**Background**

Laboratories collect solvent waste in canisters on or under the bench. An open funnel lets vapour into the room, and loose lines from chromatographs leave the neck half closed. We need a safety waste cap with a lidded funnel and an exhaust filter. It keeps the canister closed while waste is poured or piped in.

**Goals**

- Take a full 400 ml beaker, emptied in one go, without overflow. Hold back stir bars from 5 mm thick, so that they can be picked out.
- Take four capillaries (two of 3.2 mm outside diameter, one of 2.3, one of 1.6) and three hoses of 6 to 10 mm bore. Any unused port can be closed.
- Go on and off by hand, with 3 N m at most, without twisting connected lines. The lines can face any way.
- Let displaced air out only through the filter, which takes up solvent, acid and alkaline vapour, serves six months and shows when it is due.
- The lid opens with one hand and at most 30 N, latches shut and stays open unaided. Open, it bears a 10 N push at its edge.

**Constraints**

- Canister necks: S50 (50 x 4 mm) and S55 (53.5 x 5 mm).
- Ports shared with our sister caps: 1/4-28 UNF with a flat floor for capillaries, 1/8 NPT for hoses, GL14 for the filter.
- Closed, at most 200 mm tall and 165 mm out from the neck's axis.
- Waste: water, ethanol, methanol, acetonitrile; 5 to 60 °C; no pressure.
- Pouring and debris press with up to 10 N on whatever holds back the stir bars. A hose is pushed on with 35 N.
- The filter's case is rated UL 94 V-0.
- 6,000 a year.
- We are a laboratory-ware maker with moulding, machining, welding and assembly. Suppliers cover sheet metal, castings, printing, extrusions, rubber goods, filter media and standard parts.

The designer's answer:

**What the liquid, the lines and the hand ask**

Three things meet at one neck: a funnel wide enough for a beaker, seven lines and a filter. The waste attacks many plastics, so whatever it wets is to be PTFE, PFA, HDPE or PP. The forces are those of a hand: 3 N m on the closure, 35 N on a hose, 10 N on the strainer and 10 N on the open lid.

**Turning the closure without turning the lines**

A one-piece screw cap is simplest, but it needs about two and a half turns to seat and would wind seven lines round the canister. So the cap is split. A hub carries ports and funnel, and a collar turns round it.

The collar's lip, 2.5 mm thick, runs in a 3 mm groove in the hub and pulls down on a bead below it. The bead is 50.4 mm across and the lip's hole 49.2, so the warmed PP collar presses over it once and stays. At 3 N m, with a friction factor of 0.2, the pull is 3 / (0.2 x 0.054) = about 280 N. The bead offers 94 mm², which gives 3 MPa. The pull squeezes a 2 mm flat seal to 1.6 mm.

**Two necks, one cap**

The collar has the S55 thread, with a groove broad enough for a canister's neck. For S50 a PTFE adapter goes between: a 50.6 mm socket below and a 54 x 5 thread above. The alternative, a second hub and collar, would double the most laborious piece. The adapter reaches about 27 mm below the collar, and the total is still 180 mm.

**Eight ports under a wide funnel**

The funnel is 162 mm across and hides the hub from above. An upright filter 68 mm across would have to stand 81 + 34 = 115 mm from the axis, on a long arm. Instead the hub has a conical shoulder, and every port stands square on it, leaning 55 degrees from vertical. The filter then passes under the funnel with about 10 mm to spare and reaches 147 mm from the axis.

A moulded hub would need eight threaded cores on eight different axes. PTFE cannot be injection moulded anyway, so the hub is turned from rod, then drilled and tapped at a tilt.

Each capillary port has a flat floor with a 30 degree cone. The PFA fitting's nose is its ferrule, which wedges there and closes on the tube. Ferrules are drilled 3.1, 2.25 and 1.55 mm for the three tube sizes.

The hose connectors are single PP mouldings with a 30 degree bend and three barbs, with crests of 12, 9.4 and 7.3 mm. Their taper thread seals without an O-ring. From hand-tight it goes in another 2.6 mm, which at 1:16 makes it 0.16 mm tight on the diameter. One turn back, to aim the barb, leaves 0.1 mm; whether that stays tight as the PTFE creeps is to be tested. The 35 N push acts 8.4 mm off the thread's root: 0.29 N m / 63 mm³ = 4.6 MPa.

**Pouring without spitting back**

The funnel screws into the hub on M30 x 3.5 and squeezes an O-ring by a fifth. Up to its sieve's flange it holds about 0.6 litre. The spout's bore is 16 mm. Under a 100 mm head it passes roughly 0.6 x 1.4 m/s x 201 mm² = 0.17 l/s, and the same volume of air must leave. The spout ends inside a chamber that widens to 34 mm, so the air need not climb against the stream. Through the filter stem's 5.4 mm bore it moves at about 7 m/s, a dynamic pressure of some 30 Pa against the 1,000 Pa that the head provides. The carbon's resistance comes on top.

The spout ends 11.5 mm above the hub's seal face. A 3.2 mm capillary crosses below its edge with 0.7 mm to spare, so a longer spout would soon touch it.

The sieve rests on six ledges in the funnel and lifts out by a grip. Its 120 holes of 3.5 mm have almost six times the spout's area.

**A lid that seals, clicks and stays open**

A thin HDPE lip hangs from the lid and plugs the funnel's mouth with 0.3 mm of interference. It belongs to a separate ring, spin-welded inside the lid. The hinge pin lies 2.4 mm above the sealing line, so the lip swings away from the mouth as the lid rises.

At the front a springy tab clicks over a lug by 0.6 mm. I estimate 17 N to free it and 12 N to pull the lip out.

The lid opens to 110 degrees, where a heel behind the pin lands on the steel hinge leaf. The heel's lever is only about 8 mm, against 173 mm to the lid's edge, so a 10 N push puts about 215 N on it. In the leaf, at its screw holes 13 mm below the pin, 1.86 N m / 12.2 mm³ = 152 MPa, against about 205 MPa yield for 304.

**The exhaust filter**

The housing is flame-rated PP. Vapour climbs the stem and passes a porous disc, then 45 g of plain carbon and two 17 g layers impregnated for alkalis and acids. A porous membrane keeps the grains in, under a snap-on splash cap with windows. A six-month dye timer clips on top. An O-ring on the stem's tip seals on the port's floor, and the tip's landing limits its squeeze to a fifth.

**How the pieces are made and what is bought**

- Hub, adapter, hose plugs and filter plug are turned PTFE. They need thread reliefs and room for tools.
- Funnel, sieve, lid, lid ring, collar, connectors, filter housing and splash cap are injection moulded. They need draft and even walls, so the panels inside funnel and filter follow those outside. The collar's bore above its thread is no wider than the crests, so the core can unscrew.
- Fittings and capillary plugs share one PFA moulding; only the fittings' ferrules are drilled.
- The hinge leaf is stamped and curled. The flat seals are die-cut EPDM sheet faced with PTFE film.
- O-rings, pin, screws, porous discs, carbon and timer are bought.

**Order of assembly**

1. Stretch the neck seal onto the hub and press the warm collar on.
2. Tuck the canister seal into the adapter and screw the collar down.
3. Add fittings, connectors, O-ring, funnel and sieve.
4. Weld the ring into the lid, pin the leaf to it and screw the leaf to the funnel.
5. Fill and close the filter, put the O-ring on its stem and screw it in.
6. Put an O-ring on the filter plug and bag the eight plugs.

**Verdict on each target**

- 400 ml in one go: the volume is met, at about 0.6 litre. Flow against the carbon's resistance is to be tested.
- Stir bars from 5 mm: met, with 3.5 mm holes. 10 N on the sieve: to be tested.
- Lines and closures: met, with four capillary ports, three hose ports and a plug for every port.
- No twisted lines, any direction: met, if one hand steadies the hub while the collar is tightened; the hub turns fully in the eased collar.
- 3 N m to seal: estimated at 2.5, to be tested.
- Air only through the filter: missed while the lid is open, as air can also rise through the spout; with the lid shut, to be leak-tested. Whoever pours stands in solvent vapour, so before release the funnel needs a liquid trap above its spout, its depth to be worked out from the filter's back pressure at full pour. It must fit under the sieve and leave room for the 400 ml, which it may slow. An unused port left unplugged bypasses the carbon.
- Six months' service: to be tested. Due date shown: met by the timer.
- Lid at 30 N or less: to be tested. Latches and stays open: met, 20 degrees past upright.
- 10 N on the open lid: to be tested. I expect the stop to yield near 13 N, or 12 N on the tab's end, which is a thin margin. The hinge screws' hold in the HDPE, at about 120 N each, belongs to the same test.
- Necks: S50 and S55 met at the threads; sealing on both rims is to be tested.
- Shared ports: met at the threads; whether a flat ferrule seals on the 0.5 mm ring of floor round the capillary port's cone is to be tested.
- Size: met, 180 mm tall and 147 mm out.
- Waste and temperature: met in the seals' rubber, which is EPDM, also under the PTFE film. It suits all four liquids, whereas FKM swells in methanol and acetonitrile vapour and, swollen, can let vapour out with the lid shut. The O-rings have no film, and all seals are wear parts. The wetted plastics, PTFE, PFA, HDPE and PP, resist all four at room temperature. The swelling of EPDM, HDPE and PP at 60 °C is to be tested. Creep of the plastics at 60 °C is to be tested.
- Hose push of 35 N: met in the connector, at 4.6 MPa in bending and 0.7 MPa in compression, together about 16 MPa at a threefold notch, against about 30 MPa yield for PP; the hold of the soft PTFE thread is to be tested.
- V-0 case: the PP grade is V-0; its rating at the case's thinnest walls is to be tested.
- 6,000 a year: suits these processes; not costed.

The model doesn't have the liquid trap yet. Two more weak spots remain. About 20 N across the filter's far end puts 2.5 N m / 165 mm³ = 15 MPa in its stem, so it is no handle. As it will be grasped or knocked all the same, the stem is to be tested for that before release; if it fails, the filter needs a strut to the hub. The PFA fittings come near yield at 0.2 N m and are for fingers only; as fingers can reach that too, whether the fittings bear it is to be tested.

design.py (build123d, millimetres) builds the pieces and their assembly, and ends with product, the parts list, where each made piece names the folder of its shop programs. Its other words: bodies: what moves as one, the first standing still; joins: how the copies of a body hold; joints: a tree, each at 0 in the pose drawn; after: joints that move first; holds_by: the pair that keeps a setting, or hand, or load; stops: copies that meet at the end of a range; order: each copy with the way it comes from, and how far; show: about six seconds of the product at work; stands: false if it is held, hung or bolted down; mounted: what a wall, door or bench holds; comes_out: pulls right out; beside: lies by the product; bends: pressed aside as the other moves; limbs: a latch, tab or flap that bends as part of its piece; yearly: how many are made in a year; spec: the ratings, loads, sizes and flows of such a product. Part 1 of 2:

FILE: design.py
"""Safety waste cap: a ported hub on a canister adapter, with a lidded funnel and a carbon exhaust filter."""
from math import cos, radians, tan

from build123d import *


# Threads: major diameter, pitch
S50 = (50.6, 4)  # socket for a canister neck S50, 0.6 larger than the neck
S55 = (54, 5)  # the collar has the broad groove for a canister neck S55 (53.5); the adapter runs in it with a vee
M30 = (30, 3.5)  # funnel in the hub
GL14 = (14, 2.5)  # filter port
UNF = (6.35, 0.907)  # 1/4-28 capillary port
NPT = (10.24, 0.941)  # 1/8 NPT hose port, at its mouth
S50_BORE, S55_BORE, GL14_BORE, GL14_CORE = 47, 50.8, 12.5, 12.1  # minor diameters
GROOVE_TIP, GROOVE_ANGLE = 1.8, 30  # the S50 socket's broad groove, which takes a buttress crest
NPT_TAPER, NPT_HAND_TIGHT, NPT_LENGTH = 1 / 16, 4.1, 6.7
THREAD_LEAD, RELIEF = 1, 0.3  # chamfer of the S55 thread, depth of inside reliefs

# Adapter
ADAPTER_H, HEX_H, HEX_AF, HEX_CORNER, HEX_BEVEL, FOOT_BEVEL = 40.5, 22, 60, 5, 3.5, 1
ADAPTER_BORE, RIM_LEAD, SOCKET_H, SOCKET_THREAD, NECK_RELIEF_D, NECK_RELIEF_H = 40, 1.8, 17, 12, 47.6, 4.6

# Seals: flat rings (outside, bore) and O-rings (bore, cord)
NECK_SEAL, CANISTER_SEAL, SEAL_T = (48, 38.6), (52.2, ADAPTER_BORE + 2), 2  # EPDM sheet faced with PTFE film; drawn as one layer
FUNNEL_RING, STEM_RING = (31, 2), (8, 1.8)
SQUEEZE = 0.2  # of each seal's thickness

# Hub, from its seal face
HUB_R, HUB_H, HUB_TOP_R, HUB_NECK_R, STEP_R, STEP_Z, BRIM_Z = 34, 42.5, 21.5, 22.8, 30, 6, 12
RETAINER_R, RETAINER_H, RETAINER_RAMP, GROOVE_R, SPIGOT_R, SPIGOT_H, DRIP_EDGE = 25.2, 3, 1.1, 24.45, 19.8, 6, 0.8
CHAMBER_R, CHAMBER_Z, THROAT_R, THROAT_Z, M30_LENGTH, M30_RELIEF, RING_SEAT_R = 17, 8, 11.5, 16, 13, 5.3, 18.5
PORT_R, PORT_Z, PORT_TILT = 28.3, 21, 55  # the ports stand square on the shoulder
CAPILLARY_AT = [-81 + 37.5 * i for i in range(4)]  # degrees from the front
HOSE_AT = [68 + 42 * i for i in range(3)]
FILTER_AT = -114
# Ports: thread, its depth, and (flat-bottom drill, depth) of the tap hole and the passage
CAPILLARY_FLOOR, FILTER_FLOOR, CAPILLARY_PASSAGE = 7.5, 11, 3.4
CAPILLARY_PORT = (UNF, 6.1, [(5.5, CAPILLARY_FLOOR), (CAPILLARY_PASSAGE, 20)])
HOSE_PORT = (NPT, 8.5, [(8.9, 20)])
FILTER_PORT = (GL14, 7.2, [(GL14_BORE, FILTER_FLOOR), (5.5, 20)])
SEAT_D, SEAT_ANGLE = 4.5, 30  # the cone in a capillary port's flat floor, which closes the ferrule

# Collar
COLLAR_R, COLLAR_H, FLANGE_R, FLANGE_H, RIBS, RIB_R, RIB_W, COLLAR_TURN = 30.4, 21, 35, 4.2, 8, 34, 3.6, -23.5
LIP_T, LIP_R, COLLAR_THREAD = 2.5, 24.6, 15

# Funnel, from its shoulder; profiles are (radius, height)
FUNNEL_H, RIM_R, HOOP_R, HOOP_Z, FUNNEL_TURN = 90, 80.8, 63, 59, -24.5
PANELS_AT = range(30, 360, 60)
SPOUT_H, SPOUT_R, SPOUT_BORE_R, FUNNEL_THREAD, LEDGE_R, LEDGE_Z, MOUTH_R = 31, 10.7, 8, 13.5, 71, 78.5, 78.3  # the capillaries pass under the spout
BOSS_X, BOSS_Z, BOSS_D, BOSS_RIB_H, PILOT_D, PILOT_DEPTH = 9, 74, 6.4, 16, 2.3, 9.5  # hinge bosses

# Sieve, from its flange's underside
SIEVE_R, DISH_R, SIEVE_FLOOR_R, SIEVE_DEPTH, SIEVE_T, SIEVE_HOLE, SIEVE_PITCH, GRIP_W, GRIP_H = 74.9, 69.7, 54, 18, 1.8, 3.5, 8, 22, 27

# Lid, from the skirt's edge
LID_Z, LID_R, LID_EDGE_H, LID_H, LID_T = 85, 84, 7.8, 10.3, 2
PAD_R, PAD_H, PAD_ANGLE = 85, 9.1, 11
TAB_W, TAB_DROP, TAB_REACH, TAB_T, THUMB_Y, THUMB_SIZE = 22.5, 5.6, 17, 1.8, -70, (10.5, 12)
HOOD_W, HOOD_R, PIN_Y = 48, 4.5, 88
PIN_Z = 2  # above the sealing band, so that the band swings away from the mouth
TAB_Y, TAB_ROOT_Z, TAB_SLIT, TAB_BEND, CATCH, CATCH_Z, POCKET_H, LUG_W = 82.6, 5.8, 0.5, 6.5, 0.6, -3.6, 3.2, 7
RING_WALL_R, RING_DRAFT, LID_OPEN, RIM_PLAY, HEEL_L, HEEL_FACE = 72, 0.07, 110, 0.3, 9, 2
SHUT_OFF = 4  # degrees that the slits' edges and the heel's end lean, where the mould's halves shut on each other

# Lid ring
RING_Z, RING_H, RING_T, RING_WEB, LIP_DROP, RING_PRESS = 1, 5.3, 2, 1, 2.8, 0.3
WELD_STOCK, WELD_H, WEB_PLAY, DOG_W, DOG_H = 0.35, 2.2, 0.5, 4, 1.5

# Hinge
PIN_D, PIN_L, LEAF_W, LEAF_L, LEAF_T, CURL_R, CURL_ANGLE, LEAF_HOLE, LEAF_PLAY = 3, HOOD_W, 38, 21, 1.52, 1.65, 270, 3.2, 0.3

# Capillary fitting, from the hub's face
FITTING_H, FITTING_D, FITTING_AF, FITTING_GAP, FITTING_FLANGE, FITTING_NECK = 7.3, 8.4, 7, 0.9, 1, 0.7
FITTING_THREAD_L, NOSE_D, NOSE_TIP_D, FITTING_WAIST, FERRULE_TOP = 5.2, 5.1, 3.9, -5.2, -6.6
NOSE_BITE = 0.3  # how far the empty ferrule is wedged into its seat; a further turn is free to close it on a tube
BORES = {"green": 1.55, "violet": 2.25, "blue": 3.1}  # of the ferrules: tight on capillaries of 1.6, 2.3 and 3.2

# Hose connector, from its knee
CONNECTOR_AF, CONNECTOR_HEX_H, CONNECTOR_FLANGE, LEG_L, BEND, BEND_R, TUBE_D = 9.8, 9.5, 11.6, 16.7, 30, 18, 8
BARBS = [(12, 9.6, 5.2, 14), (9.4, 6.4, 15, 24.5), (7.3, 5.3, 24.7, 32)]  # crest, nose, from, to; for hoses of 5 to 11.5
LEG_BORES, BARB_BORES = (5, 4), (3.8, 3.2)  # at the mouth and at the knee

# Filter, from the stem's tip
STEM_R, STEM_THREAD_TO, CUP_Z, CUP_R, KNEE_H, FILTER_R, SEAM_Z, FILTER_TURN = 6.2, 18, 41.5, 19.5, 92, 33.8, 111.5, 23
CAP_H, CAP_SKIRT_H, CAP_TOP_R, WINDOW_W = 25, 17.5, 28.5, 11.5
WINDOW_R, LINTEL_Z, LINTEL_W = CAP_TOP_R + 1.2, 19.5, 1.1  # a step inside the cap ends the wall above each window in a flat land
TIP_R, STEM_THREAD_FROM, STEM_BORE_R = 4.25, 3, 2.7
FILTER_T, CUP_NECK_R, CUP_TOP, SNAP_Z, SNAP, SNAP_RAMP, CAP_PLAY = 2.3, 31.8, 123.5, 115.5, 0.5, 0.4, 0.3
PREFILTER_R, PREFILTER_T, MEMBRANE_T, BED_R, BED_TOP_R, CAP_T = 10, 2.5, 3, 30.2, 30.5, 1.6
LAYERS = (96.5, 108.5, CUP_TOP - MEMBRANE_T)  # tops of the carbon layers
MEMBRANE_R = 30.75  # tight in the cup: it is pressed down on the vibrated bed and stays there
TIMER_R, TIMER_T, HOOKS, HOOK_W, HOOK_T, HOOK_CATCH = 11, 2, 3, 3, 0.8, 0.3

# Blind plugs for the hose and filter ports, from the tip: head diameter, neck diameter, start and end of the neck
HOSE_PLUG, FILTER_PLUG, PLUG_HEAD_H = (12, 8.5, NPT_LENGTH, 8.7), (18, 10.8, 11, 15), 7
PLUGS_Y, PLUG_PITCH = 48, 14  # the plugs lie in rows behind the adapter

HUB_Z = ADAPTER_H + SEAL_T * (1 - SQUEEZE)
RING_SEAT_Z = HUB_H - FUNNEL_RING[1] * (1 - SQUEEZE)
COLLAR_Z = HUB_Z + RETAINER_H + LIP_T - COLLAR_H
LEAF_Y = PIN_Y - CURL_R - LEAF_T
FLOOR_Z = CUP_Z + FILTER_T
SCREW_DROP = LID_Z + PIN_Z - BOSS_Z
TIP_L = STEM_RING[1] * (1 - SQUEEZE)
UP = (Align.CENTER, Align.CENTER, Align.MIN)
DOWN = (Align.CENTER, Align.CENTER, Align.MAX)


def turned(*profile, arc=360):
    """A profile of (radius, height) revolved about Z; a third number rounds that corner."""
    with BuildPart(mode=Mode.PRIVATE) as body:
        with BuildSketch(Plane.XZ) as section:
            Polygon(*(point[:2] for point in profile), align=None)
            for r, z, corner in (point for point in profile if len(point) == 3):
                fillet(section.vertices().sort_by_distance((r, z))[0], corner)
        revolve(axis=Axis.Z, revolution_arc=arc)
    return body.part


def panels(floor, path, angles=PANELS_AT):
    """Cutters for recessed panels: a flared vee whose tip follows a path, down to a revolved floor; both are (radius, height)."""
    with BuildPart(mode=Mode.PRIVATE) as vee:
        for (r0, z0), (r1, z1) in zip(path, path[1:]):
            with BuildSketch(Plane.XY.offset(z0)):
                Polygon((0, -r0), (-48, -r0 - 25), (48, -r0 - 25), align=None)
            slant = Vector(0, r0 - r1, z1 - z0)
            extrude(amount=slant.length, dir=slant.normalized())
    with BuildPart(mode=Mode.PRIVATE) as cutters:
        with Locations(*(Rot(0, 0, angle) for angle in angles)):
            add(vee.part)
        add(turned((0, floor[0][1]), *floor, (0, floor[-1][1])), mode=Mode.SUBTRACT)
    return cutters.part


def shoulder_z(r):
    return PORT_Z + (PORT_R - r) * tan(radians(PORT_TILT))


def port(angle):
    """A port's mouth on the hub: Z points out of it, Y up the shoulder."""
    return Rot(0, 0, angle) * Pos(0, -PORT_R, PORT_Z) * Rot(PORT_TILT, 0, 0)


def seat_z(d):
    """The height, from the port's mouth, at which a ferrule's seat has that diameter."""
    return (d - SEAT_D) / 2 / tan(radians(SEAT_ANGLE / 2)) - CAPILLARY_FLOOR


def npt_r(length):
    """The radius of a male 1/8 NPT thread, so far from its tip."""
    return (NPT[0] + (length - NPT_HAND_TIGHT) * NPT_TAPER) / 2


NOSE_Z, NOSE_TIP_Z = (seat_z(d) - NOSE_BITE for d in (NOSE_D, NOSE_TIP_D))
PORTS = [*((port(a), CAPILLARY_PORT) for a in CAPILLARY_AT), *((port(a), HOSE_PORT) for a in HOSE_AT), (port(FILTER_AT), FILTER_PORT)]


# Turned outlines, each from its end face inward
ADAPTER_FOOT = [(HEX_AF / 2 - 0.2, 0), (HEX_AF / 2 + 4.5, FOOT_BEVEL)]
ADAPTER_NECK = [(NECK_RELIEF_D / 2, ADAPTER_H), (S55[0] / 2, ADAPTER_H - THREAD_LEAD), (S55[0] / 2, HEX_H),
                (HEX_AF / 2 - 0.2, HEX_H), (HEX_AF / 2 + 4.5, HEX_H - HEX_BEVEL)]
# The canister thread ends in a 45 degree chamfer at its relief, so that its last turn leaves no fin
SOCKET_CHAMFER = [(S50_BORE / 2, SOCKET_THREAD - (S50[0] - S50_BORE) / 2 - RELIEF), (S50[0] / 2 + RELIEF, SOCKET_THREAD)]
HUB_FOOT = [(CHAMBER_R + DRIP_EDGE, -SPIGOT_H), (SPIGOT_R, 2 - SPIGOT_H), (SPIGOT_R, 0), (LIP_R, 0), (RETAINER_R, RETAINER_RAMP), (RETAINER_R, STEP_Z),
            (STEP_R - 0.5, STEP_Z), (STEP_R, STEP_Z + 0.5), (STEP_R, BRIM_Z), (HUB_R, BRIM_Z)]
HUB_CONE = [(HUB_TOP_R - 0.5, HUB_H), (HUB_TOP_R, HUB_H - 0.5), (HUB_NECK_R, shoulder_z(HUB_NECK_R)), (HUB_R, shoulder_z(HUB_R))]
HUB_RING_SEAT = [(RING_SEAT_R, HUB_H), (RING_SEAT_R, RING_SEAT_Z), (M30[0] / 2, RING_SEAT_Z)]
HUB_CHAMBER = [(CHAMBER_R, -SPIGOT_H), (CHAMBER_R, CHAMBER_Z), (THROAT_R, THROAT_Z)]
NPT_END = [(npt_r(0) - 0.8, 0), (npt_r(0.8), 0.8), (npt_r(NPT_LENGTH), NPT_LENGTH)]
# The O-ring is stretched over the tip; the shoulder squeezes it on the port's floor until the tip lands there
GL14_END = [(TIP_R, 0), (TIP_R, TIP_L), (GL14_CORE / 2, TIP_L), (GL14[0] / 2, STEM_THREAD_FROM)]


def band(inner, outer, bottom, top):
    return turned((inner, bottom), (outer, bottom), (outer, top), (inner, top))


def canister_groove():
    """One turn of the S50 socket's groove."""
    root, mouth = S50[0] / 2, S50_BORE / 2 - 0.2
    flare = GROOVE_TIP / 2 + (root - mouth) * tan(radians(GROOVE_ANGLE / 2))
    with BuildPart(mode=Mode.PRIVATE) as groove:
        with BuildLine():
            Helix(S50[1], S50[1], root)
        with BuildSketch(Plane.XZ):
            Polygon((mouth, -flare), (root, -GROOVE_TIP / 2), (root, GROOVE_TIP / 2), (mouth, flare), align=None)
        sweep(is_frenet=True)
    return groove.part


def make_adapter():
    socket, crest, bore, groove = S50[0] / 2, S50_BORE / 2, ADAPTER_BORE / 2, canister_groove()
    with BuildPart() as adapter:
        with BuildSketch() as hexagon:
            RegularPolygon(HEX_AF / 2, 6, major_radius=False)
            fillet(hexagon.vertices(), HEX_CORNER)
        extrude(amount=ADAPTER_H)
        add(turned(*ADAPTER_FOOT, *ADAPTER_NECK[::-1], (bore + RIM_LEAD, ADAPTER_H), (bore, ADAPTER_H - RIM_LEAD), (bore, SOCKET_H),
                   (socket + RELIEF, SOCKET_H), *SOCKET_CHAMFER[::-1], (crest, socket + 0.5 - crest), (socket + 0.5, 0)), mode=Mode.INTERSECT)
        add(band(NECK_RELIEF_D / 2, HEX_AF, HEX_H, HEX_H + NECK_RELIEF_H), mode=Mode.SUBTRACT)
        for turn in range(4):
            add(Pos(0, 0, (turn - 0.5) * S50[1]) * groove, mode=Mode.SUBTRACT)
    return adapter.part


def make_flat_seal(outside, bore):
    with BuildPart() as seal:
        with BuildSketch():
            Circle(outside / 2)
            Circle(bore / 2, mode=Mode.SUBTRACT)
        extrude(amount=SEAL_T)
    return seal.part


def make_o_ring(bore, cord):
    with BuildPart() as ring:
        Torus((bore + cord) / 2, cord / 2)
    return ring.part


def make_hub():
    thread, floor = M30[0] / 2, HUB_H - M30_LENGTH - M30_RELIEF
    with BuildPart() as hub:
        add(turned(*HUB_FOOT, *HUB_CONE[::-1], *HUB_RING_SEAT, (thread, floor), (THROAT_R, floor), *HUB_CHAMBER[::-1]))
        add(band(GROOVE_R, HUB_R, RETAINER_H, STEP_Z), mode=Mode.SUBTRACT)
        add(band(THROAT_R, thread + RELIEF, floor, floor + M30_RELIEF), mode=Mode.SUBTRACT)
        for mouth, ((major, _), tapped, drills) in PORTS:
            with Locations(mouth):
                Cylinder(major / 2, tapped, align=DOWN, mode=Mode.SUBTRACT)
                for d, depth in drills:
                    Cylinder(d / 2, depth, align=DOWN, mode=Mode.SUBTRACT)
        with Locations(*map(port, CAPILLARY_AT)):
            add(turned((0, seat_z(0)), (SEAT_D / 2, -CAPILLARY_FLOOR), (0, -CAPILLARY_FLOOR)), mode=Mode.SUBTRACT)
        with Locations(port(FILTER_AT) * Pos(0, 0, -FILTER_FLOOR)):  # relief that lets a GL14 neck run down to the floor
            Cylinder(GL14[0] / 2 + RELIEF, FILTER_FLOOR - FILTER_PORT[1], align=UP, mode=Mode.SUBTRACT)
    return hub.part


def make_collar():
    """Above its thread the bore is no wider than the crests, so that the core unscrews."""
    bore, ceiling = S55[0] / 2, COLLAR_H - LIP_T
    with BuildPart() as collar:
        add(turned((0, 0), (FLANGE_R, 0), (FLANGE_R - 0.1, FLANGE_H, 0.5), (COLLAR_R, FLANGE_H, 1), (COLLAR_R - 0.3, COLLAR_H, 1.5), (0, COLLAR_H)))
        with BuildPart(mode=Mode.PRIVATE) as rib:
            with BuildSketch(Plane.XY.offset(1)), Locations((RIB_R - 4, 0)):
                SlotOverall(8.4, RIB_W + 0.4)
            extrude(amount=COLLAR_H - 1.1, taper=1)
            fillet(rib.edges().group_by(Axis.Z)[-1], 1.5)
        with PolarLocations(0, RIBS):
            add(rib.part)
        add(turned((0, 0), (bore + 0.3, 0), (bore, 0.3), (bore, COLLAR_THREAD), (S55_BORE / 2, COLLAR_THREAD), (S55_BORE / 2 - 0.05, ceiling),
                   (LIP_R, ceiling), (LIP_R + 0.03, COLLAR_H - 0.4), (LIP_R + 0.2, COLLAR_H), (0, COLLAR_H)), mode=Mode.SUBTRACT)
    return collar.part


def make_funnel():
    thread = M30[0] / 2
    with BuildPart(mode=Mode.PRIVATE) as room:  # follows the panels, for an even wall; their tops carry the sieve
        add(turned((0, -SPOUT_H), (SPOUT_BORE_R, -SPOUT_H), (SPOUT_BORE_R + 0.5, -15.5), (10.2, -10), (10.5, -0.5, 3), (17.5, 5.5), (59.7, 52.4), (60.4, 60),
                   (75.7, 79), (MOUTH_R - 0.05, LID_Z - 1.5), (MOUTH_R + 0.05, FUNNEL_H - 1.5), (MOUTH_R + 0.9, FUNNEL_H), (0, FUNNEL_H)))
        add(panels([(19.6, 6), (58.4, 55.2), (58.7, 60), (LEDGE_R - 0.1, 75.5), (LEDGE_R, LEDGE_Z)], [(16, 6), (45.5, 56), (57, LEDGE_Z)]), mode=Mode.SUBTRACT)
    with BuildPart() as funnel:
        add(turned((0, -SPOUT_H), (SPOUT_R, -SPOUT_H), (SPOUT_R + 0.4, -17.5), (thread - 2.3, -FUNNEL_THREAD), (thread, 1 - FUNNEL_THREAD), (thread, 0),
                   (HUB_TOP_R, 0), (HUB_TOP_R, 3), (HUB_TOP_R - 1.5, 3.2), (HUB_TOP_R - 1.5, 4.6), (HUB_TOP_R, 5), (HOOP_R - 0.3, 52.4),
                   (HOOP_R, HOOP_Z + 0.3), (RIM_R - 2.3, LEDGE_Z), (RIM_R - 0.6, LID_Z - 1), (RIM_R, FUNNEL_H - 0.5), (RIM_R - 0.4, FUNNEL_H), (0, FUNNEL_H)))
        add(panels([(22.4, 5.5), (HOOP_R + 0.4, 57.8)], [(19.3, 5.5), (51.3, 57.8)]), mode=Mode.SUBTRACT)
        add(panels([(HOOP_R + 1, HOOP_Z - 0.4), (61.4, HOOP_Z + 0.3), (74, 75.3), (79, 77)], [(49, HOOP_Z - 0.4), (60.3, 77)]), mode=Mode.SUBTRACT)
        with BuildSketch(Plane.XZ.offset(-LEAF_Y)), Locations((-BOSS_X, BOSS_Z), (BOSS_X, BOSS_Z)):  # hinge bosses; their ribs back the leaf
            Circle(BOSS_D / 2)
            Rectangle(2, BOSS_RIB_H)
        extrude(amount=24, taper=-0.6)
        with BuildSketch(Plane.YZ), Locations((-TAB_Y, LID_Z + CATCH_Z)):  # lug that the lid's tab clicks over
            Polygon((6, 0), (6, 3.2), (0.6, 3.2), (-CATCH, 1.1), (-CATCH, CATCH), (0, 0), align=None)
        extrude(amount=LUG_W / 2, both=True)
        add(room.part, mode=Mode.SUBTRACT)
        with Locations(Plane.XZ.offset(-LEAF_Y)), Locations((-BOSS_X, BOSS_Z), (BOSS_X, BOSS_Z)):
            Cone(PILOT_D / 2 + 0.05, PILOT_D / 2 - 0.05, PILOT_DEPTH, align=UP, mode=Mode.SUBTRACT)
    return funnel.part


def make_sieve():
    floor = SIEVE_T - SIEVE_DEPTH
    with BuildPart() as sieve:
        add(turned((0, -SIEVE_DEPTH), (SIEVE_FLOOR_R, -SIEVE_DEPTH, 2.8), (DISH_R, 0, 1), (SIEVE_R, 0), (SIEVE_R, SIEVE_T),
                   (DISH_R - 0.8, SIEVE_T, 2.8), (SIEVE_FLOOR_R - 0.8, floor, 1), (0, floor)))
        with BuildSketch(Plane.XY.offset(floor)):
            SlotOverall(GRIP_W, 2.2)
        extrude(amount=GRIP_H, taper=0.5)
        for ring in range(2, 7):
            with PolarLocations(ring * SIEVE_PITCH, ring * 6):
                Cylinder(SIEVE_HOLE / 2, SIEVE_DEPTH, align=DOWN, mode=Mode.SUBTRACT)
    return sieve.part


def dome(radius, edge, top, corner):
    """The lid's form: a shallow dome on a drafted skirt."""
    with BuildPart(mode=Mode.PRIVATE) as body:
        with BuildSketch(Plane.XZ) as section:
            with BuildLine():
                Polyline((0, top), (0, 0), (radius, 0), (radius - 0.2, edge))
                TangentArc((0, top), (radius - 0.2, edge), tangent=(1, 0))
            make_face()
            fillet(section.vertices().sort_by_distance((radius, edge))[0], corner)
        revolve(axis=Axis.Z)
    return body.part


def heel_z(reach):
    """The height of the heel's face, so far behind the pin, at which it lies on the leaf when the lid is open."""
    past_upright = radians(LID_OPEN - 90)
    return reach * tan(past_upright) - CURL_R / cos(past_upright)


def heel_end(z):
    """A point on the heel's leaning end, so far above the pin."""
    return HEEL_L + (heel_z(HEEL_L) - z) * tan(radians(SHUT_OFF)), z


def hinge_room():
    """The room for the leaf's curl between the lid's ears, and under the heel."""
    face, curl = HEEL_L - HEEL_FACE, CURL_R + LEAF_T + LEAF_PLAY
    with BuildPart(mode=Mode.PRIVATE) as room:
        with BuildSketch(Plane.YZ), Locations((PIN_Y, PIN_Z)):
            Circle(curl)
            Polygon((-10, -PIN_Z), heel_end(-PIN_Z), (HEEL_L, heel_z(HEEL_L)), (face, heel_z(face)), (0, heel_z(face)), (0, curl - 0.2), (-10, curl - 0.2), align=None)
        extrude(amount=LEAF_W / 2 + LEAF_PLAY, both=True)
    return room.part


def make_lid():
    skirt, wall, ceiling = LID_R - LID_T, RING_WALL_R, RING_Z + RING_H
    over_rim = FUNNEL_H + RIM_PLAY - LID_Z
    with BuildPart(mode=Mode.PRIVATE) as pad:
        with BuildSketch(), Locations((0, -65)):
            Trapezoid(180 * tan(radians(PAD_ANGLE)), 50, 90 - PAD_ANGLE)
        extrude(amount=PAD_H, taper=1.5)
        Cone(PAD_R, PAD_R - 0.25, PAD_H, align=UP, mode=Mode.INTERSECT)
        fillet(pad.edges().filter_by(lambda e: e.center().Z > 1 and e.center().Y < -41), 2)
    with BuildPart(mode=Mode.PRIVATE) as tab:
        with BuildSketch(Plane.YZ):
            Polygon((-TAB_Y - 0.6, -TAB_DROP), (-TAB_Y, 1 - TAB_DROP), (-TAB_Y, 0), (0.1 - TAB_Y, LID_EDGE_H), (0.3 - PAD_R, LID_EDGE_H),
                    (-PAD_R - 0.1, LID_EDGE_H - 1), (-PAD_R - 0.3, TAB_T - TAB_DROP), (-PAD_R - TAB_REACH, TAB_T - TAB_DROP),
                    (-PAD_R - TAB_REACH, -TAB_DROP), align=None)
        extrude(amount=TAB_W / 2, both=True)
        fillet(tab.edges().filter_by(Axis.Z).group_by(Axis.Y)[0], 8)
        with BuildSketch(Plane.YZ), Locations((-TAB_Y, CATCH_Z)):  # pocket for the funnel's lug
            Polygon((0, 0), (0, POCKET_H), (-CATCH - 0.2, POCKET_H), (-CATCH - 0.2, CATCH + 0.2), align=None)
        extrude(amount=LUG_W / 2 + 0.5, both=True, mode=Mode.SUBTRACT)
    with BuildPart() as lid:
        add(dome(LID_R, LID_EDGE_H, LID_H, 2.5))
        with PolarLocations(0, 6):
            add(pad.part)
        with BuildSketch(Plane.YZ) as hood:  # over the hinge; its ears carry the pin
            Polygon((74, 0), (PIN_Y + HOOD_R + 0.1, 0), (PIN_Y + HOOD_R, LID_EDGE_H), (74, LID_EDGE_H), align=None)
            fillet(hood.vertices().sort_by_distance((PIN_Y + HOOD_R, LID_EDGE_H))[0], HOOD_R)
            with Locations((PIN_Y, PIN_Z)):
                Circle(HOOD_R - 0.3)
        extrude(amount=HOOD_W / 2, both=True)
        with BuildSketch(Plane.YZ), Locations((PIN_Y, PIN_Z)):  # heel that stops the lid on the leaf, braced by the ears
            Polygon((0, -PIN_Z), heel_end(-PIN_Z), heel_end(heel_z(HEEL_L) + 1.6), (1, LID_EDGE_H - PIN_Z - 0.2), align=None)
        extrude(amount=LEAF_W / 2 + 1.5, both=True)
        with BuildSketch(Plane.YZ), Locations((PIN_Y, 0)):
            Rectangle(3 * HOOD_R, HOOD_R, align=(Align.CENTER, Align.MAX))
        extrude(amount=LEAF_W / 2 + LEAF_PLAY, both=True, mode=Mode.SUBTRACT)
        with BuildSketch(Plane.XY.offset(TAB_ROOT_Z)), Locations((0, -PAD_R)):  # the skirt is open behind the tab, so that it springs
            Rectangle(TAB_W + 2 * TAB_SLIT, 10)
        extrude(amount=-TAB_ROOT_Z, taper=-SHUT_OFF, mode=Mode.SUBTRACT)
        add(tab.part)
        with BuildSketch(Plane.XY.offset(-TAB_DROP)), Locations((0, -PAD_R - TAB_REACH / 2 + 0.5)):
            SlotOverall(TAB_REACH, 1.2, rotation=90)
        extrude(amount=-1.4)
        # Inside: a wall for the ring, and room for the hinge
        add(turned((wall - 0.3, 0), (skirt + 0.6, 0), (skirt - 0.1, 1.5), (skirt - 0.2, over_rim, 1.2), (MOUTH_R + 0.7, over_rim),
                   (MOUTH_R - 1.3, ceiling), (wall + RING_DRAFT, ceiling), (wall, RING_Z)), mode=Mode.SUBTRACT)
        add(dome(wall - 1.2, ceiling, LID_H - LID_T, 0.6), mode=Mode.SUBTRACT)
        add(hinge_room(), mode=Mode.SUBTRACT)
        with Locations((0, PIN_Y, PIN_Z)):
            Cylinder(PIN_D / 2 - 0.05, HOOD_W, rotation=(0, 90, 0), mode=Mode.SUBTRACT)
        with BuildSketch(Plane.XY.offset(PAD_H)), Locations((0, THUMB_Y)):  # thumb mark
            for ridge in range(12):
                Ellipse(THUMB_SIZE[0] - 0.8 * ridge, THUMB_SIZE[1] - 0.8 * ridge, mode=Mode.SUBTRACT if ridge % 2 else Mode.ADD)
        extrude(amount=-0.3, mode=Mode.SUBTRACT)
    return lid.part


def make_lid_ring():
    """A hanging lip that plugs the funnel's mouth, on a sleeve that is spun onto the lid's wall: its stock melts in shear until it meets the ceiling."""
    sleeve, root, lip, web = RING_WALL_R + RING_T, MOUTH_R - 1.1, MOUTH_R + RING_PRESS, RING_H - WEB_PLAY - RING_WEB
    stock, pilot = RING_WALL_R - WELD_STOCK, RING_WALL_R + RING_DRAFT
    with BuildPart() as ring:
        add(turned((stock, 0), (sleeve - 0.1, 0), (sleeve, web, 0.4), (root - 0.75, web, 0.4), (lip - 1.3, -LIP_DROP), (lip - 0.7, -LIP_DROP),
                   (lip, 1.2 - LIP_DROP), (lip, 1.6 - LIP_DROP), (lip - 0.7, 2.3 - LIP_DROP), (root, web + RING_WEB), (sleeve, web + RING_WEB),
                   (sleeve - 0.1, RING_H), (pilot + 0.2, RING_H), (pilot, WELD_H + 0.5), (stock + 0.03, WELD_H)))
        with BuildSketch(), PolarLocations(RING_WALL_R + RING_T / 2, 6, 30):  # dogs for the welder's driver
            Rectangle(RING_T - 0.4, DOG_W)
        extrude(amount=-DOG_H)
    return ring.part


def make_hinge_leaf():
    with BuildPart() as leaf:
        with BuildSketch(Plane.YZ):
            Circle(CURL_R + LEAF_T)
            Circle(CURL_R, mode=Mode.SUBTRACT)
            Rectangle(5, 5, align=Align.MAX, mode=Mode.SUBTRACT)
            with Locations((-CURL_R, 0)):
                Rectangle(LEAF_T, LEAF_L, align=Align.MAX)
        extrude(amount=LEAF_W / 2, both=True)
        with Locations((-BOSS_X, 0, -SCREW_DROP), (BOSS_X, 0, -SCREW_DROP)):
            Cylinder(LEAF_HOLE / 2, 10, rotation=(90, 0, 0), mode=Mode.SUBTRACT)
    return leaf.part


def make_hinge_pin():  # its last 4 mm are knurled to 3.25 and bite in the lid's ear; drawn plain
    with BuildPart() as pin:
        Cylinder(PIN_D / 2, PIN_L, align=UP)
        chamfer(pin.edges().filter_by(GeomType.CIRCLE), 0.3)
    return pin.part


def make_hinge_screw():
    with BuildPart() as screw:
        add(turned((0, -9.5), (0.3, -9.5), (1.45, -7.2), (1.45, 0), (2.75, 0), (2.75, 1.4), (1.8, 2.4), (0, 2.4)))
        with BuildSketch(Plane.XY.offset(2.4)):
            Rectangle(3, 0.7)
            Rectangle(0.7, 3)
        extrude(amount=-1.5, mode=Mode.SUBTRACT)
    return screw.part


def make_fitting(bore=None):
    """A hollow screw; its slender nose is the ferrule, which the port's cone closes on the capillary. Undrilled, it is the blind plug."""
    shank, tip, flange = UNF[0] / 2, NOSE_TIP_Z, FITTING_GAP + FITTING_FLANGE
    with BuildPart() as fitting:
        with BuildSketch(Plane.XY.offset(flange + FITTING_NECK)):
            Circle(FITTING_D / 2 - 0.1)
            with PolarLocations(FITTING_AF / 2 + 9, 6):
                Circle(9, mode=Mode.SUBTRACT)
        extrude(amount=FITTING_H - flange - FITTING_NECK)
        add(turned((0, tip), (NOSE_TIP_D / 2, tip), (NOSE_D / 2, NOSE_Z), (NOSE_D / 2, -FITTING_THREAD_L - 0.5), (shank, -FITTING_THREAD_L),
                   (shank, FITTING_GAP), (FITTING_D / 2, FITTING_GAP), (FITTING_D / 2, flange), (FITTING_AF / 2 - 0.1, flange),
                   (FITTING_AF / 2 - 0.1, FITTING_H), (0, FITTING_H)))
        add(turned((0, FERRULE_TOP), (0.6, FERRULE_TOP), (1.67, FITTING_WAIST), (1.8, FITTING_H - 0.5), (2.2, FITTING_H), (0, FITTING_H)), mode=Mode.SUBTRACT)
        if bore:
            Cylinder(bore / 2, -tip, align=DOWN, mode=Mode.SUBTRACT)
    return fitting.part


BARB_END, LEG_END = Rot(-BEND, 0, 0), -LEG_L - NPT_LENGTH


def connector_bores():
    """The straight, tapered bores of leg and barb, which meet on the bend's mitre."""
    mitre, tip = Plane(Rot(-BEND / 2, 0, 0)), BARBS[-1][3]
    leg = turned((0, LEG_END), (LEG_BORES[0] / 2, LEG_END), (LEG_BORES[1] / 2, 1), (0, 1))
    barb = BARB_END * turned((0, -1), (BARB_BORES[1] / 2, -1), (BARB_BORES[0] / 2, tip), (0, tip))
    return [leg.split(mitre, Keep.BOTTOM), barb.split(mitre, Keep.TOP)]


def make_hose_connector():
    """Its taper thread wedges in the port until the flange lands on the hub; it stays tight when eased by up to a turn to aim the barb."""
    tangent, flange, foot, tube = BEND_R * tan(radians(BEND / 2)), CONNECTOR_FLANGE / 2, -LEG_L, TUBE_D / 2
    steps = []
    for crest, nose, start, end in BARBS:
        steps += [(tube, start - 0.15)] * (crest > TUBE_D) + [(crest / 2, start), (nose / 2, end)] + [(tube, end + 0.1)] * (nose > TUBE_D)
    with BuildPart() as connector:
        add(turned((0, LEG_END), *((r, LEG_END + z) for r, z in NPT_END), (flange, foot), (flange, foot + 1), (tube, foot + 1.2), (tube, -tangent), (0, -tangent)))
        with BuildSketch(Plane.XY.offset(foot)):
            RegularPolygon(CONNECTOR_AF / 2, 6, major_radius=False, rotation=30)
        extrude(amount=CONNECTOR_HEX_H)
        with BuildSketch(Plane.XY.offset(-tangent)):
            Circle(tube)
        revolve(axis=Axis((0, BEND_R, -tangent), (-1, 0, 0)), revolution_arc=BEND)
        add(BARB_END * turned((0, tangent), (tube, tangent), *steps, (0, BARBS[-1][3])))
        add(connector_bores(), mode=Mode.SUBTRACT)
    return connector.part


def plug_outline(end, size):
    """A blind plug before its neck is cut, from the tip to the top of its head."""
    head, _, _, under = size
    return [*end, (end[-1][0], under), (head / 2, under), (head / 2, under + PLUG_HEAD_H)]


def make_plug(end, size):  # the head is knurled; drawn plain
    head, neck, start, under = size
    with BuildPart() as plug:
        add(turned((0, 0), *plug_outline(end, size), (0, under + PLUG_HEAD_H)))
        add(band(neck / 2, head, start, under), mode=Mode.SUBTRACT)
    return plug.part


def cup_room():
    """The room for the carbon: it follows the panels, and leaves a seat round the pre-filter."""
    seat, seat_top = PREFILTER_R + 1.4, FLOOR_Z + PREFILTER_T
    with BuildPart(mode=Mode.PRIVATE) as room:
        add(turned((0, seat_top), (seat - 0.1, seat_top), (seat, FLOOR_Z), (CUP_R - 1.7, FLOOR_Z, 2), (BED_R, KNEE_H - 3), (BED_TOP_R, LAYERS[-1]), (0, LAYERS[-1])))
        add(panels([(20, FLOOR_Z + 6), (29.2, KNEE_H - 3), (31, KNEE_H)], [(14.5, FLOOR_Z + 6), (23, KNEE_H)]), mode=Mode.SUBTRACT)
    return room.part


def make_filter_housing():
    thread, foot = GL14[0] / 2, CUP_Z + 2.5
    top, shoulder = CUP_TOP - CAP_PLAY, SEAM_Z - CAP_PLAY  # the cap bears on the membrane alone
    with BuildPart() as housing:
        add(turned((0, 0), *GL14_END, (thread, STEM_THREAD_TO - 0.2), (STEM_R, STEM_THREAD_TO),
                   (STEM_R, CUP_Z - 0.3, 3.5), (CUP_R, CUP_Z, 4), (FILTER_R - 0.1, KNEE_H, 10), (FILTER_R, shoulder - 0.3), (FILTER_R - 0.3, shoulder),
                   (CUP_NECK_R, shoulder), (CUP_NECK_R, SNAP_Z - SNAP_RAMP), (CUP_NECK_R + SNAP, SNAP_Z), (CUP_NECK_R, SNAP_Z + 2),
                   (CUP_NECK_R - 0.2, top), (0, top)))
        add(panels([(20.5, foot), (31.5, KNEE_H - 4), (34.2, KNEE_H)], [(16.3, foot), (26.3, KNEE_H)], (90, 270)), mode=Mode.SUBTRACT)
        add(panels([(20.5, foot), (32.4, KNEE_H), (32.6, SEAM_Z - 7), (34.2, SEAM_Z - 3)], [(16.3, foot), (26.3, KNEE_H), (26.3, SEAM_Z - 3)], (30, 150, 210, 330)),
            mode=Mode.SUBTRACT)
        add(turned((0, 0), (STEM_BORE_R, 0), (STEM_BORE_R + 0.8, FLOOR_Z - 2), (PREFILTER_R - 2, FLOOR_Z), (PREFILTER_R + 0.15, FLOOR_Z),
                   (PREFILTER_R + 0.15, LAYERS[-1]), (BED_TOP_R, LAYERS[-1]), (BED_TOP_R + 0.1, top), (0, top)), mode=Mode.SUBTRACT)
        add(cup_room(), mode=Mode.SUBTRACT)
    return housing.part


CAP_BORE_R, CAP_CATCH = CUP_NECK_R + SNAP + 0.05, SNAP_Z - SEAM_Z
CAP_ROOM = [(CAP_BORE_R, 0), (CAP_BORE_R - SNAP, CAP_CATCH - SNAP_RAMP), (CAP_BORE_R, CAP_CATCH), (CAP_BORE_R - 0.2, CAP_SKIRT_H - 2),
            (WINDOW_R, LINTEL_Z), (WINDOW_R - LINTEL_W, LINTEL_Z), (CAP_TOP_R - 1.8, CAP_H - CAP_T), (0, CAP_H - CAP_T)]


def hook_windows():
    """Openings under the timer's hooks, through which the core forms their catches; the timer covers them."""
    with BuildPart(mode=Mode.PRIVATE) as windows:
        with BuildSketch(Plane.XY.offset(CAP_H + TIMER_T + 0.15)), PolarLocations(TIMER_R - 0.5, HOOKS):
            Rectangle(1.2, HOOK_W + 0.4)
        extrude(amount=-TIMER_T - CAP_T - 1, taper=-1)
    return windows.part


def make_splash_cap():
    catch, sill = TIMER_T + 0.15, CAP_SKIRT_H - 3
    with BuildPart(mode=Mode.PRIVATE) as hook:
        with BuildSketch(Plane.XZ), Locations((TIMER_R, CAP_H)):
            Polygon((-HOOK_CATCH, 0), (HOOK_T + 0.2, 0), (HOOK_T + 0.1, catch + 1.2), (0.2, catch + 1.2), (-HOOK_CATCH, catch + 0.3), align=None)
        extrude(amount=HOOK_W / 2, both=True)
    with BuildPart(mode=Mode.PRIVATE) as room:
        add(turned((0, 0), *CAP_ROOM))
        with BuildSketch(Plane.XY.offset(CUP_TOP - SEAM_Z)), PolarLocations(CAP_TOP_R, 6, 30):  # ribs that hold the membrane down
            Rectangle(9, 0.9)
        extrude(amount=CAP_H, taper=-0.6, mode=Mode.SUBTRACT)
    with BuildPart(mode=Mode.PRIVATE) as windows:
        with BuildSketch(Plane.XY.offset(sill)), PolarLocations(CAP_TOP_R, 6):
            Rectangle(8, WINDOW_W)
        extrude(amount=CAP_H - sill, taper=-2)
        add(turned((WINDOW_R, sill), (CAP_TOP_R + 3, sill), (CAP_TOP_R + 3.4, CAP_H), (CAP_TOP_R + 0.8, CAP_H)), mode=Mode.INTERSECT)
    with BuildPart() as cap:
        add(turned((0, 0), (FILTER_R, 0), (FILTER_R - 0.3, CAP_SKIRT_H), (CAP_TOP_R, CAP_H), (0, CAP_H)))
        with PolarLocations(0, HOOKS):
            add(hook.part)
        add(panels([(FILTER_R + 0.5, CAP_SKIRT_H + 0.2), (FILTER_R - 1.3, CAP_SKIRT_H + 0.3), (CAP_TOP_R - 1.5, CAP_H + 0.5)],
                   [(25.4, CAP_SKIRT_H + 0.2), (21.2, CAP_H + 0.5)]), mode=Mode.SUBTRACT)
        add([room.part, windows.part, hook_windows()], mode=Mode.SUBTRACT)
    return cap.part


def make_carbon(layer):  # loose granules, drawn as the solid that they fill
    bottom = (FLOOR_Z - 1, *LAYERS)[layer]
    with BuildPart() as carbon:
        add(cup_room())
        with Locations((0, 0, bottom)):
            Cylinder(FILTER_R, LAYERS[layer] - bottom, align=UP, mode=Mode.INTERSECT)
    return carbon.part


def make_porous_disc(radius, thickness):
    with BuildPart() as disc:
        Cylinder(radius, thickness, align=UP)
    return disc.part


def make_change_indicator():
    with BuildPart() as timer:
        add(turned((0, 0), (TIMER_R, 0), (TIMER_R, TIMER_T), (5, TIMER_T), (4, TIMER_T + 1, 2), (0, TIMER_T + 1)))
    return timer.part

ON_HUB = Pos(0, 0, HUB_Z)
ON_FUNNEL = ON_HUB * Pos(0, 0, HUB_H) * Rot(0, 0, FUNNEL_TURN)
ON_LID = ON_FUNNEL * Pos(0, 0, LID_Z)
ON_PIN = ON_LID * Pos(0, PIN_Y, PIN_Z)
ON_FILTER = ON_HUB * port(FILTER_AT) * Pos(0, 0, -FILTER_FLOOR) * Rot(0, 0, FILTER_TURN)
ON_FITTING = [ON_HUB * port(angle) for angle in CAPILLARY_AT]
ON_CONNECTOR = [ON_HUB * port(angle) * Pos(0, 0, LEG_L) for angle in HOSE_AT]
ON_HEAD = Rot(180, 0, 0)
ON_FILTER_PLUG = Pos(0, PLUGS_Y + 2.5 * PLUG_PITCH, FILTER_PLUG[3] + PLUG_HEAD_H) * ON_HEAD

if __name__ == "__main__":
    connector, blue_fitting, screw = make_hose_connector(), make_fitting(BORES["blue"]), make_hinge_screw()
    capillary_plug, hose_plug = make_fitting(), make_plug(NPT_END, HOSE_PLUG)
    assembly = Compound(children=[
        make_adapter(),  # Adapter-1
        Pos(0, 0, SOCKET_H - SEAL_T) * make_flat_seal(*CANISTER_SEAL),  # Canister seal-1
        Pos(0, 0, COLLAR_Z) * Rot(0, 0, COLLAR_TURN) * make_collar(),  # Collar-1
        ON_HUB * make_hub(),  # Hub-1
        ON_HUB * Pos(0, 0, -SEAL_T) * make_flat_seal(*NECK_SEAL),  # Neck seal-1
        ON_HUB * Pos(0, 0, (RING_SEAT_Z + HUB_H) / 2) * make_o_ring(*FUNNEL_RING),  # Funnel O-ring-1
        ON_FUNNEL * make_funnel(),  # Funnel-1
        ON_FUNNEL * Pos(0, 0, LEDGE_Z) * make_sieve(),  # Sieve-1
        ON_LID * make_lid(),  # Lid-1
        ON_LID * Pos(0, 0, RING_Z) * make_lid_ring(),  # Lid ring-1
        ON_PIN * make_hinge_leaf(),  # Hinge leaf-1
        ON_PIN * Pos(-PIN_L / 2, 0, 0) * Rot(0, 90, 0) * make_hinge_pin(),  # Hinge pin-1
        *[ON_PIN * Pos(x, -CURL_R, -SCREW_DROP) * Rot(-90, 0, 0) * screw for x in (-BOSS_X, BOSS_X)],  # Hinge screw
        *[ON_FITTING[i] * blue_fitting for i in (0, 3)],  # Blue fitting
        ON_FITTING[1] * make_fitting(BORES["green"]),  # Green fitting-1
        ON_FITTING[2] * make_fitting(BORES["violet"]),  # Violet fitting-1
        *[place * connector for place in ON_CONNECTOR],  # Hose connector
        ON_FILTER * make_filter_housing(),  # Filter housing-1
        *[place * Pos(0, 0, TIP_L / 2) * make_o_ring(*STEM_RING) for place in (ON_FILTER, ON_FILTER_PLUG)],  # Stem O-ring
        ON_FILTER * Pos(0, 0, FLOOR_Z) * make_porous_disc(PREFILTER_R, PREFILTER_T),  # Pre-filter-1
        ON_FILTER * make_carbon(0),  # Solvent carbon-1
        ON_FILTER * make_carbon(1),  # Alkali carbon-1
        ON_FILTER * make_carbon(2),  # Acid carbon-1
        ON_FILTER * Pos(0, 0, LAYERS[-1]) * make_porous_disc(MEMBRANE_R, MEMBRANE_T),  # Membrane-1
        ON_FILTER * Pos(0, 0, SEAM_Z) * make_splash_cap(),  # Splash cap-1
        ON_FILTER * Pos(0, 0, SEAM_Z + CAP_H) * make_change_indicator(),  # Change indicator-1
        *[Pos((i - 1.5) * PLUG_PITCH, PLUGS_Y, FITTING_H) * ON_HEAD * capillary_plug for i in range(4)],  # Capillary plug
        *[Pos((i - 1) * PLUG_PITCH, PLUGS_Y + PLUG_PITCH, HOSE_PLUG[3] + PLUG_HEAD_H) * ON_HEAD * hose_plug for i in range(3)],  # Hose plug
        ON_FILTER_PLUG * make_plug(GL14_END, FILTER_PLUG),  # Filter plug-1
    ])


def at(place, x=0, y=0, z=0):
    return [round(v, 3) for v in (place * Pos(x, y, z)).position]


def way(place, x=0, y=0, z=1):
    return [round(v, 5) for v in (place * Pos(x, y, z)).position - place.position]


def thread(size, male, start, end, place=Location()):
    return {"male": male, "d": size[0], "pitch": size[1], "from": at(place, z=start), "to": at(place, z=end)}


def made(folder, material, finish, *threads, **more):
    return {"folder": folder, "material": material, "finish": finish, **({"threads": list(threads)} if threads else {}), **more}


def o_ring(size, compound):
    return {"bought": f"ORING {size[0]}x{size[1]}", "material": f"rubber {compound}", "finish": "black rubber"}


def put(copy, direction, travel):
    return {"put": [copy], "from": direction, "travel": travel}


def act(name, joint, start, end, grip, place, hold, by, curve, source="worked"):
    return {"act": name, "joint": joint, "from": start, "to": end, "grip": grip, "at": place, "hold": hold, "by": by, "curve": curve, "source": source}


# Degrees that each screw turns until its thread is free
COLLAR_RUN, FUNNEL_RUN, FITTING_RUN, CONNECTOR_RUN, FILTER_RUN = (round(360 * length / size[1]) for length, size in (
    (ADAPTER_H - THREAD_LEAD - COLLAR_Z, S55), (FUNNEL_THREAD - 1 - HUB_H + RING_SEAT_Z, M30), (FITTING_THREAD_L, UNF), (NPT_LENGTH, NPT),
    (FILTER_FLOOR - STEM_THREAD_FROM, GL14)))
CONNECTOR_WEDGE = round(360 * (NPT_LENGTH - NPT_HAND_TIGHT) / NPT[1])  # degrees from hand-tight until the flange lands
SIEVE_LIFT, USUAL = 60, "usual for such ware"
LID_SEAL, UNDER_TAB = ["Lid ring-1", "Funnel-1"], at(ON_LID, 5, 5 - PAD_R - TAB_REACH, -TAB_DROP)
WHITE, BLUE, RED = "white plastic", "#1a5f96 plastic", "#d8414a plastic"
FITTING_THREAD = thread(UNF, True, FITTING_GAP, -FITTING_THREAD_L)
FITTINGS = ["Blue fitting-1", "Green fitting-1", "Violet fitting-1", "Blue fitting-2"]
CONNECTORS = [f"Hose connector-{i + 1}" for i in range(len(HOSE_AT))]
PLUGS = [*(f"Capillary plug-{i + 1}" for i in range(len(CAPILLARY_AT))), *(f"Hose plug-{i + 1}" for i in range(len(HOSE_AT))), "Filter plug-1"]
CARBON = ["Solvent carbon-1", "Alkali carbon-1", "Acid carbon-1"]
ABOVE, BELOW, ALONG_FILTER = [0, 0, 1], [0, 0, -1], way(ON_FILTER)

product = {
    "name": "Safety waste cap with lidded funnel and exhaust filter",
    "yearly": 6000,
    "stands": False,
    "mounted": ["Adapter-1"],
    "beside": PLUGS,
    "pieces": {
        "Adapter": made("adapter", "PTFE", WHITE, thread(S55, True, ADAPTER_H, HEX_H + NECK_RELIEF_H)),
        "Collar": made("collar", "PP", "#3a3a3a plastic", thread(S55, False, 0, COLLAR_THREAD)),
        "Hub": made("hub", "PTFE", WHITE, thread(M30, False, RING_SEAT_Z, HUB_H - M30_LENGTH), *(thread(p[0], False, 0, -p[1], mouth) for mouth, p in PORTS)),
        "Canister seal": made("canister_seal", "rubber EPDM", "black rubber"),
        "Neck seal": made("neck_seal", "rubber EPDM", "black rubber"),
        "Funnel O-ring": o_ring(FUNNEL_RING, "EPDM"),
        "Funnel": made("funnel", "HDPE", WHITE, thread(M30, True, 0, -FUNNEL_THREAD)),
        "Sieve": made("sieve", "HDPE", WHITE),
        "Lid": made("lid", "HDPE", BLUE),
        "Lid ring": made("lid_ring", "HDPE", WHITE, flexible=True),
        "Hinge leaf": made("hinge_leaf", "stainless steel 304", "stainless steel"),
        "Hinge pin": {"bought": f"knurled hinge pin for plastics {PIN_D} x {PIN_L}", "material": "stainless steel 304", "finish": "stainless steel", "grams": 2.5},
        "Hinge screw": {"bought": "TAPPING 2.9x9.5", "material": "stainless steel 304", "finish": "stainless steel"},
        "Blue fitting": made("fitting_blue", "PFA", BLUE, FITTING_THREAD),
        "Green fitting": made("fitting_green", "PFA", "#1c8c3c plastic", FITTING_THREAD),
        "Violet fitting": made("fitting_violet", "PFA", "#8a3f98 plastic", FITTING_THREAD),
        "Hose connector": made("hose_connector", "PP", BLUE, thread(NPT, True, LEG_END + NPT_LENGTH, LEG_END)),
        "Capillary plug": made("capillary_plug", "PFA", WHITE, FITTING_THREAD),
        "Hose plug": made("hose_plug", "PTFE", WHITE, thread(NPT, True, 0, NPT_LENGTH)),
        "Filter plug": made("filter_plug", "PTFE", WHITE, thread(GL14, True, STEM_THREAD_FROM, FILTER_PLUG[2])),
        "Filter housing": made("filter_housing", "PP V0", RED, thread(GL14, True, STEM_THREAD_FROM, STEM_THREAD_TO)),
        "Stem O-ring": o_ring(STEM_RING, "EPDM"),
        "Pre-filter": {"bought": "porous sintered PE filter disc 20 x 2.5", "material": "porous HDPE", "finish": WHITE, "grams": 0.5},
        "Solvent carbon": {"bought": "granular activated carbon filter medium, 1500 m2/g", "material": "activated carbon", "finish": "black", "grams": 45},
        "Alkali carbon": {"bought": "granular activated carbon filter medium, impregnated for alkalis", "material": "activated carbon", "finish": "black", "grams": 17},
        "Acid carbon": {"bought": "granular activated carbon filter medium, impregnated for acids", "material": "activated carbon", "finish": "black", "grams": 17},
        "Membrane": {"bought": "porous sintered PE filter membrane 61.5 x 3", "material": "porous HDPE", "finish": WHITE, "grams": 5},
        "Splash cap": made("splash_cap", "PP V0", RED),
        "Change indicator": {"bought": "push-button dye timer, 6 months, 22 x 3", "material": "PET", "finish": WHITE, "grams": 1},
    },
    "bodies": {
        "adapter": ["Adapter-1", "Canister seal-1"],
        "collar": ["Collar-1"],
        "hub": ["Hub-1", "Neck seal-1", "Funnel O-ring-1", "Blue fitting-1", "Blue fitting-2", "Green fitting-1", *CONNECTORS[1:]],
        "funnel": ["Funnel-1", "Hinge leaf-1", "Hinge screw-1", "Hinge screw-2"],
        "lid": ["Lid-1", "Lid ring-1", "Hinge pin-1"],
        "sieve": ["Sieve-1"],
        "fitting": ["Violet fitting-1"],
        "connector": CONNECTORS[:1],
        "filter": ["Filter housing-1", "Stem O-ring-1", "Pre-filter-1", *CARBON, "Membrane-1", "Splash cap-1", "Change indicator-1"],
    },
    "joins": [
        ["Canister seal-1", "Adapter-1", "press"],  # tucked into the relief; only the canister squeezes it
        ["Neck seal-1", "Hub-1", "press"],  # stretched over the spigot
        ["Collar-1", "Hub-1", "snap"],  # pressed on warm; captive, and free to turn
        ["Lid ring-1", "Lid-1", "weld"],  # spin-welded; the ring is drawn with the stock that melts
        ["Hinge pin-1", "Lid-1", "press"],
        ["Membrane-1", "Filter housing-1", "press"],
        ["Splash cap-1", "Filter housing-1", "snap"],
        ["Change indicator-1", "Splash cap-1", "snap"],
    ],
    "joints": [
        {"name": "collar", "type": "screw", "on": "adapter", "moves": "collar", "at": [0, 0, COLLAR_Z], "axis": ABOVE, "pitch": S55[1], "range": [0, COLLAR_RUN], "comes_out": True},
        {"name": "swivel", "type": "hinge", "on": "collar", "moves": "hub", "at": [0, 0, HUB_Z], "axis": ABOVE, "holds_by": ["Neck seal-1", "Adapter-1"]},
        {"name": "funnel", "type": "screw", "on": "hub", "moves": "funnel", "at": at(ON_FUNNEL), "axis": ABOVE, "pitch": M30[1], "range": [0, FUNNEL_RUN], "comes_out": True},
        # The lid swings freely: shut, tab and ring hold it, and open it leans on its heel. The tab is bent only while it passes the lug
        {"name": "lid", "type": "hinge", "on": "funnel", "moves": "lid", "at": at(ON_PIN), "axis": way(ON_PIN, -1, 0, 0), "range": [0, LID_OPEN], "holds_by": "hand", "after": {"tab": TAB_BEND}},
        {"name": "sieve", "type": "slide", "on": "funnel", "moves": "sieve", "at": at(ON_FUNNEL, z=LEDGE_Z), "axis": ABOVE, "range": [0, SIEVE_LIFT], "comes_out": True, "holds_by": "hand", "after": {"lid": LID_OPEN}},
        {"name": "fitting", "type": "screw", "on": "hub", "moves": "fitting", "at": at(ON_FITTING[2]), "axis": way(ON_FITTING[2]), "pitch": UNF[1], "range": [0, FITTING_RUN], "comes_out": True},
        {"name": "connector", "type": "screw", "on": "hub", "moves": "connector", "at": at(ON_CONNECTOR[0]), "axis": way(ON_CONNECTOR[0]), "pitch": NPT[1], "range": [0, CONNECTOR_RUN], "comes_out": True},
        {"name": "filter", "type": "screw", "on": "hub", "moves": "filter", "at": at(ON_FILTER), "axis": ALONG_FILTER, "pitch": GL14[1], "range": [0, FILTER_RUN], "comes_out": True},
    ],
    "limbs": [{"name": "tab", "of": "Lid-1", "box": [[-TAB_W / 2 - 0.2, -PAD_R - TAB_REACH - 1, -TAB_DROP - 2], [TAB_W / 2 + 0.2, 1.5 - TAB_Y, TAB_ROOT_Z - 0.1]],
               "at": at(ON_LID, 0, -TAB_Y - 1, TAB_ROOT_Z - 0.1), "axis": way(ON_LID, -1, 0, 0), "range": [0, TAB_BEND]}],
    "stops": [{"joint": "lid", "at": LID_OPEN, "between": ["Lid-1", "Hinge leaf-1"]}],
    "bends": [LID_SEAL],
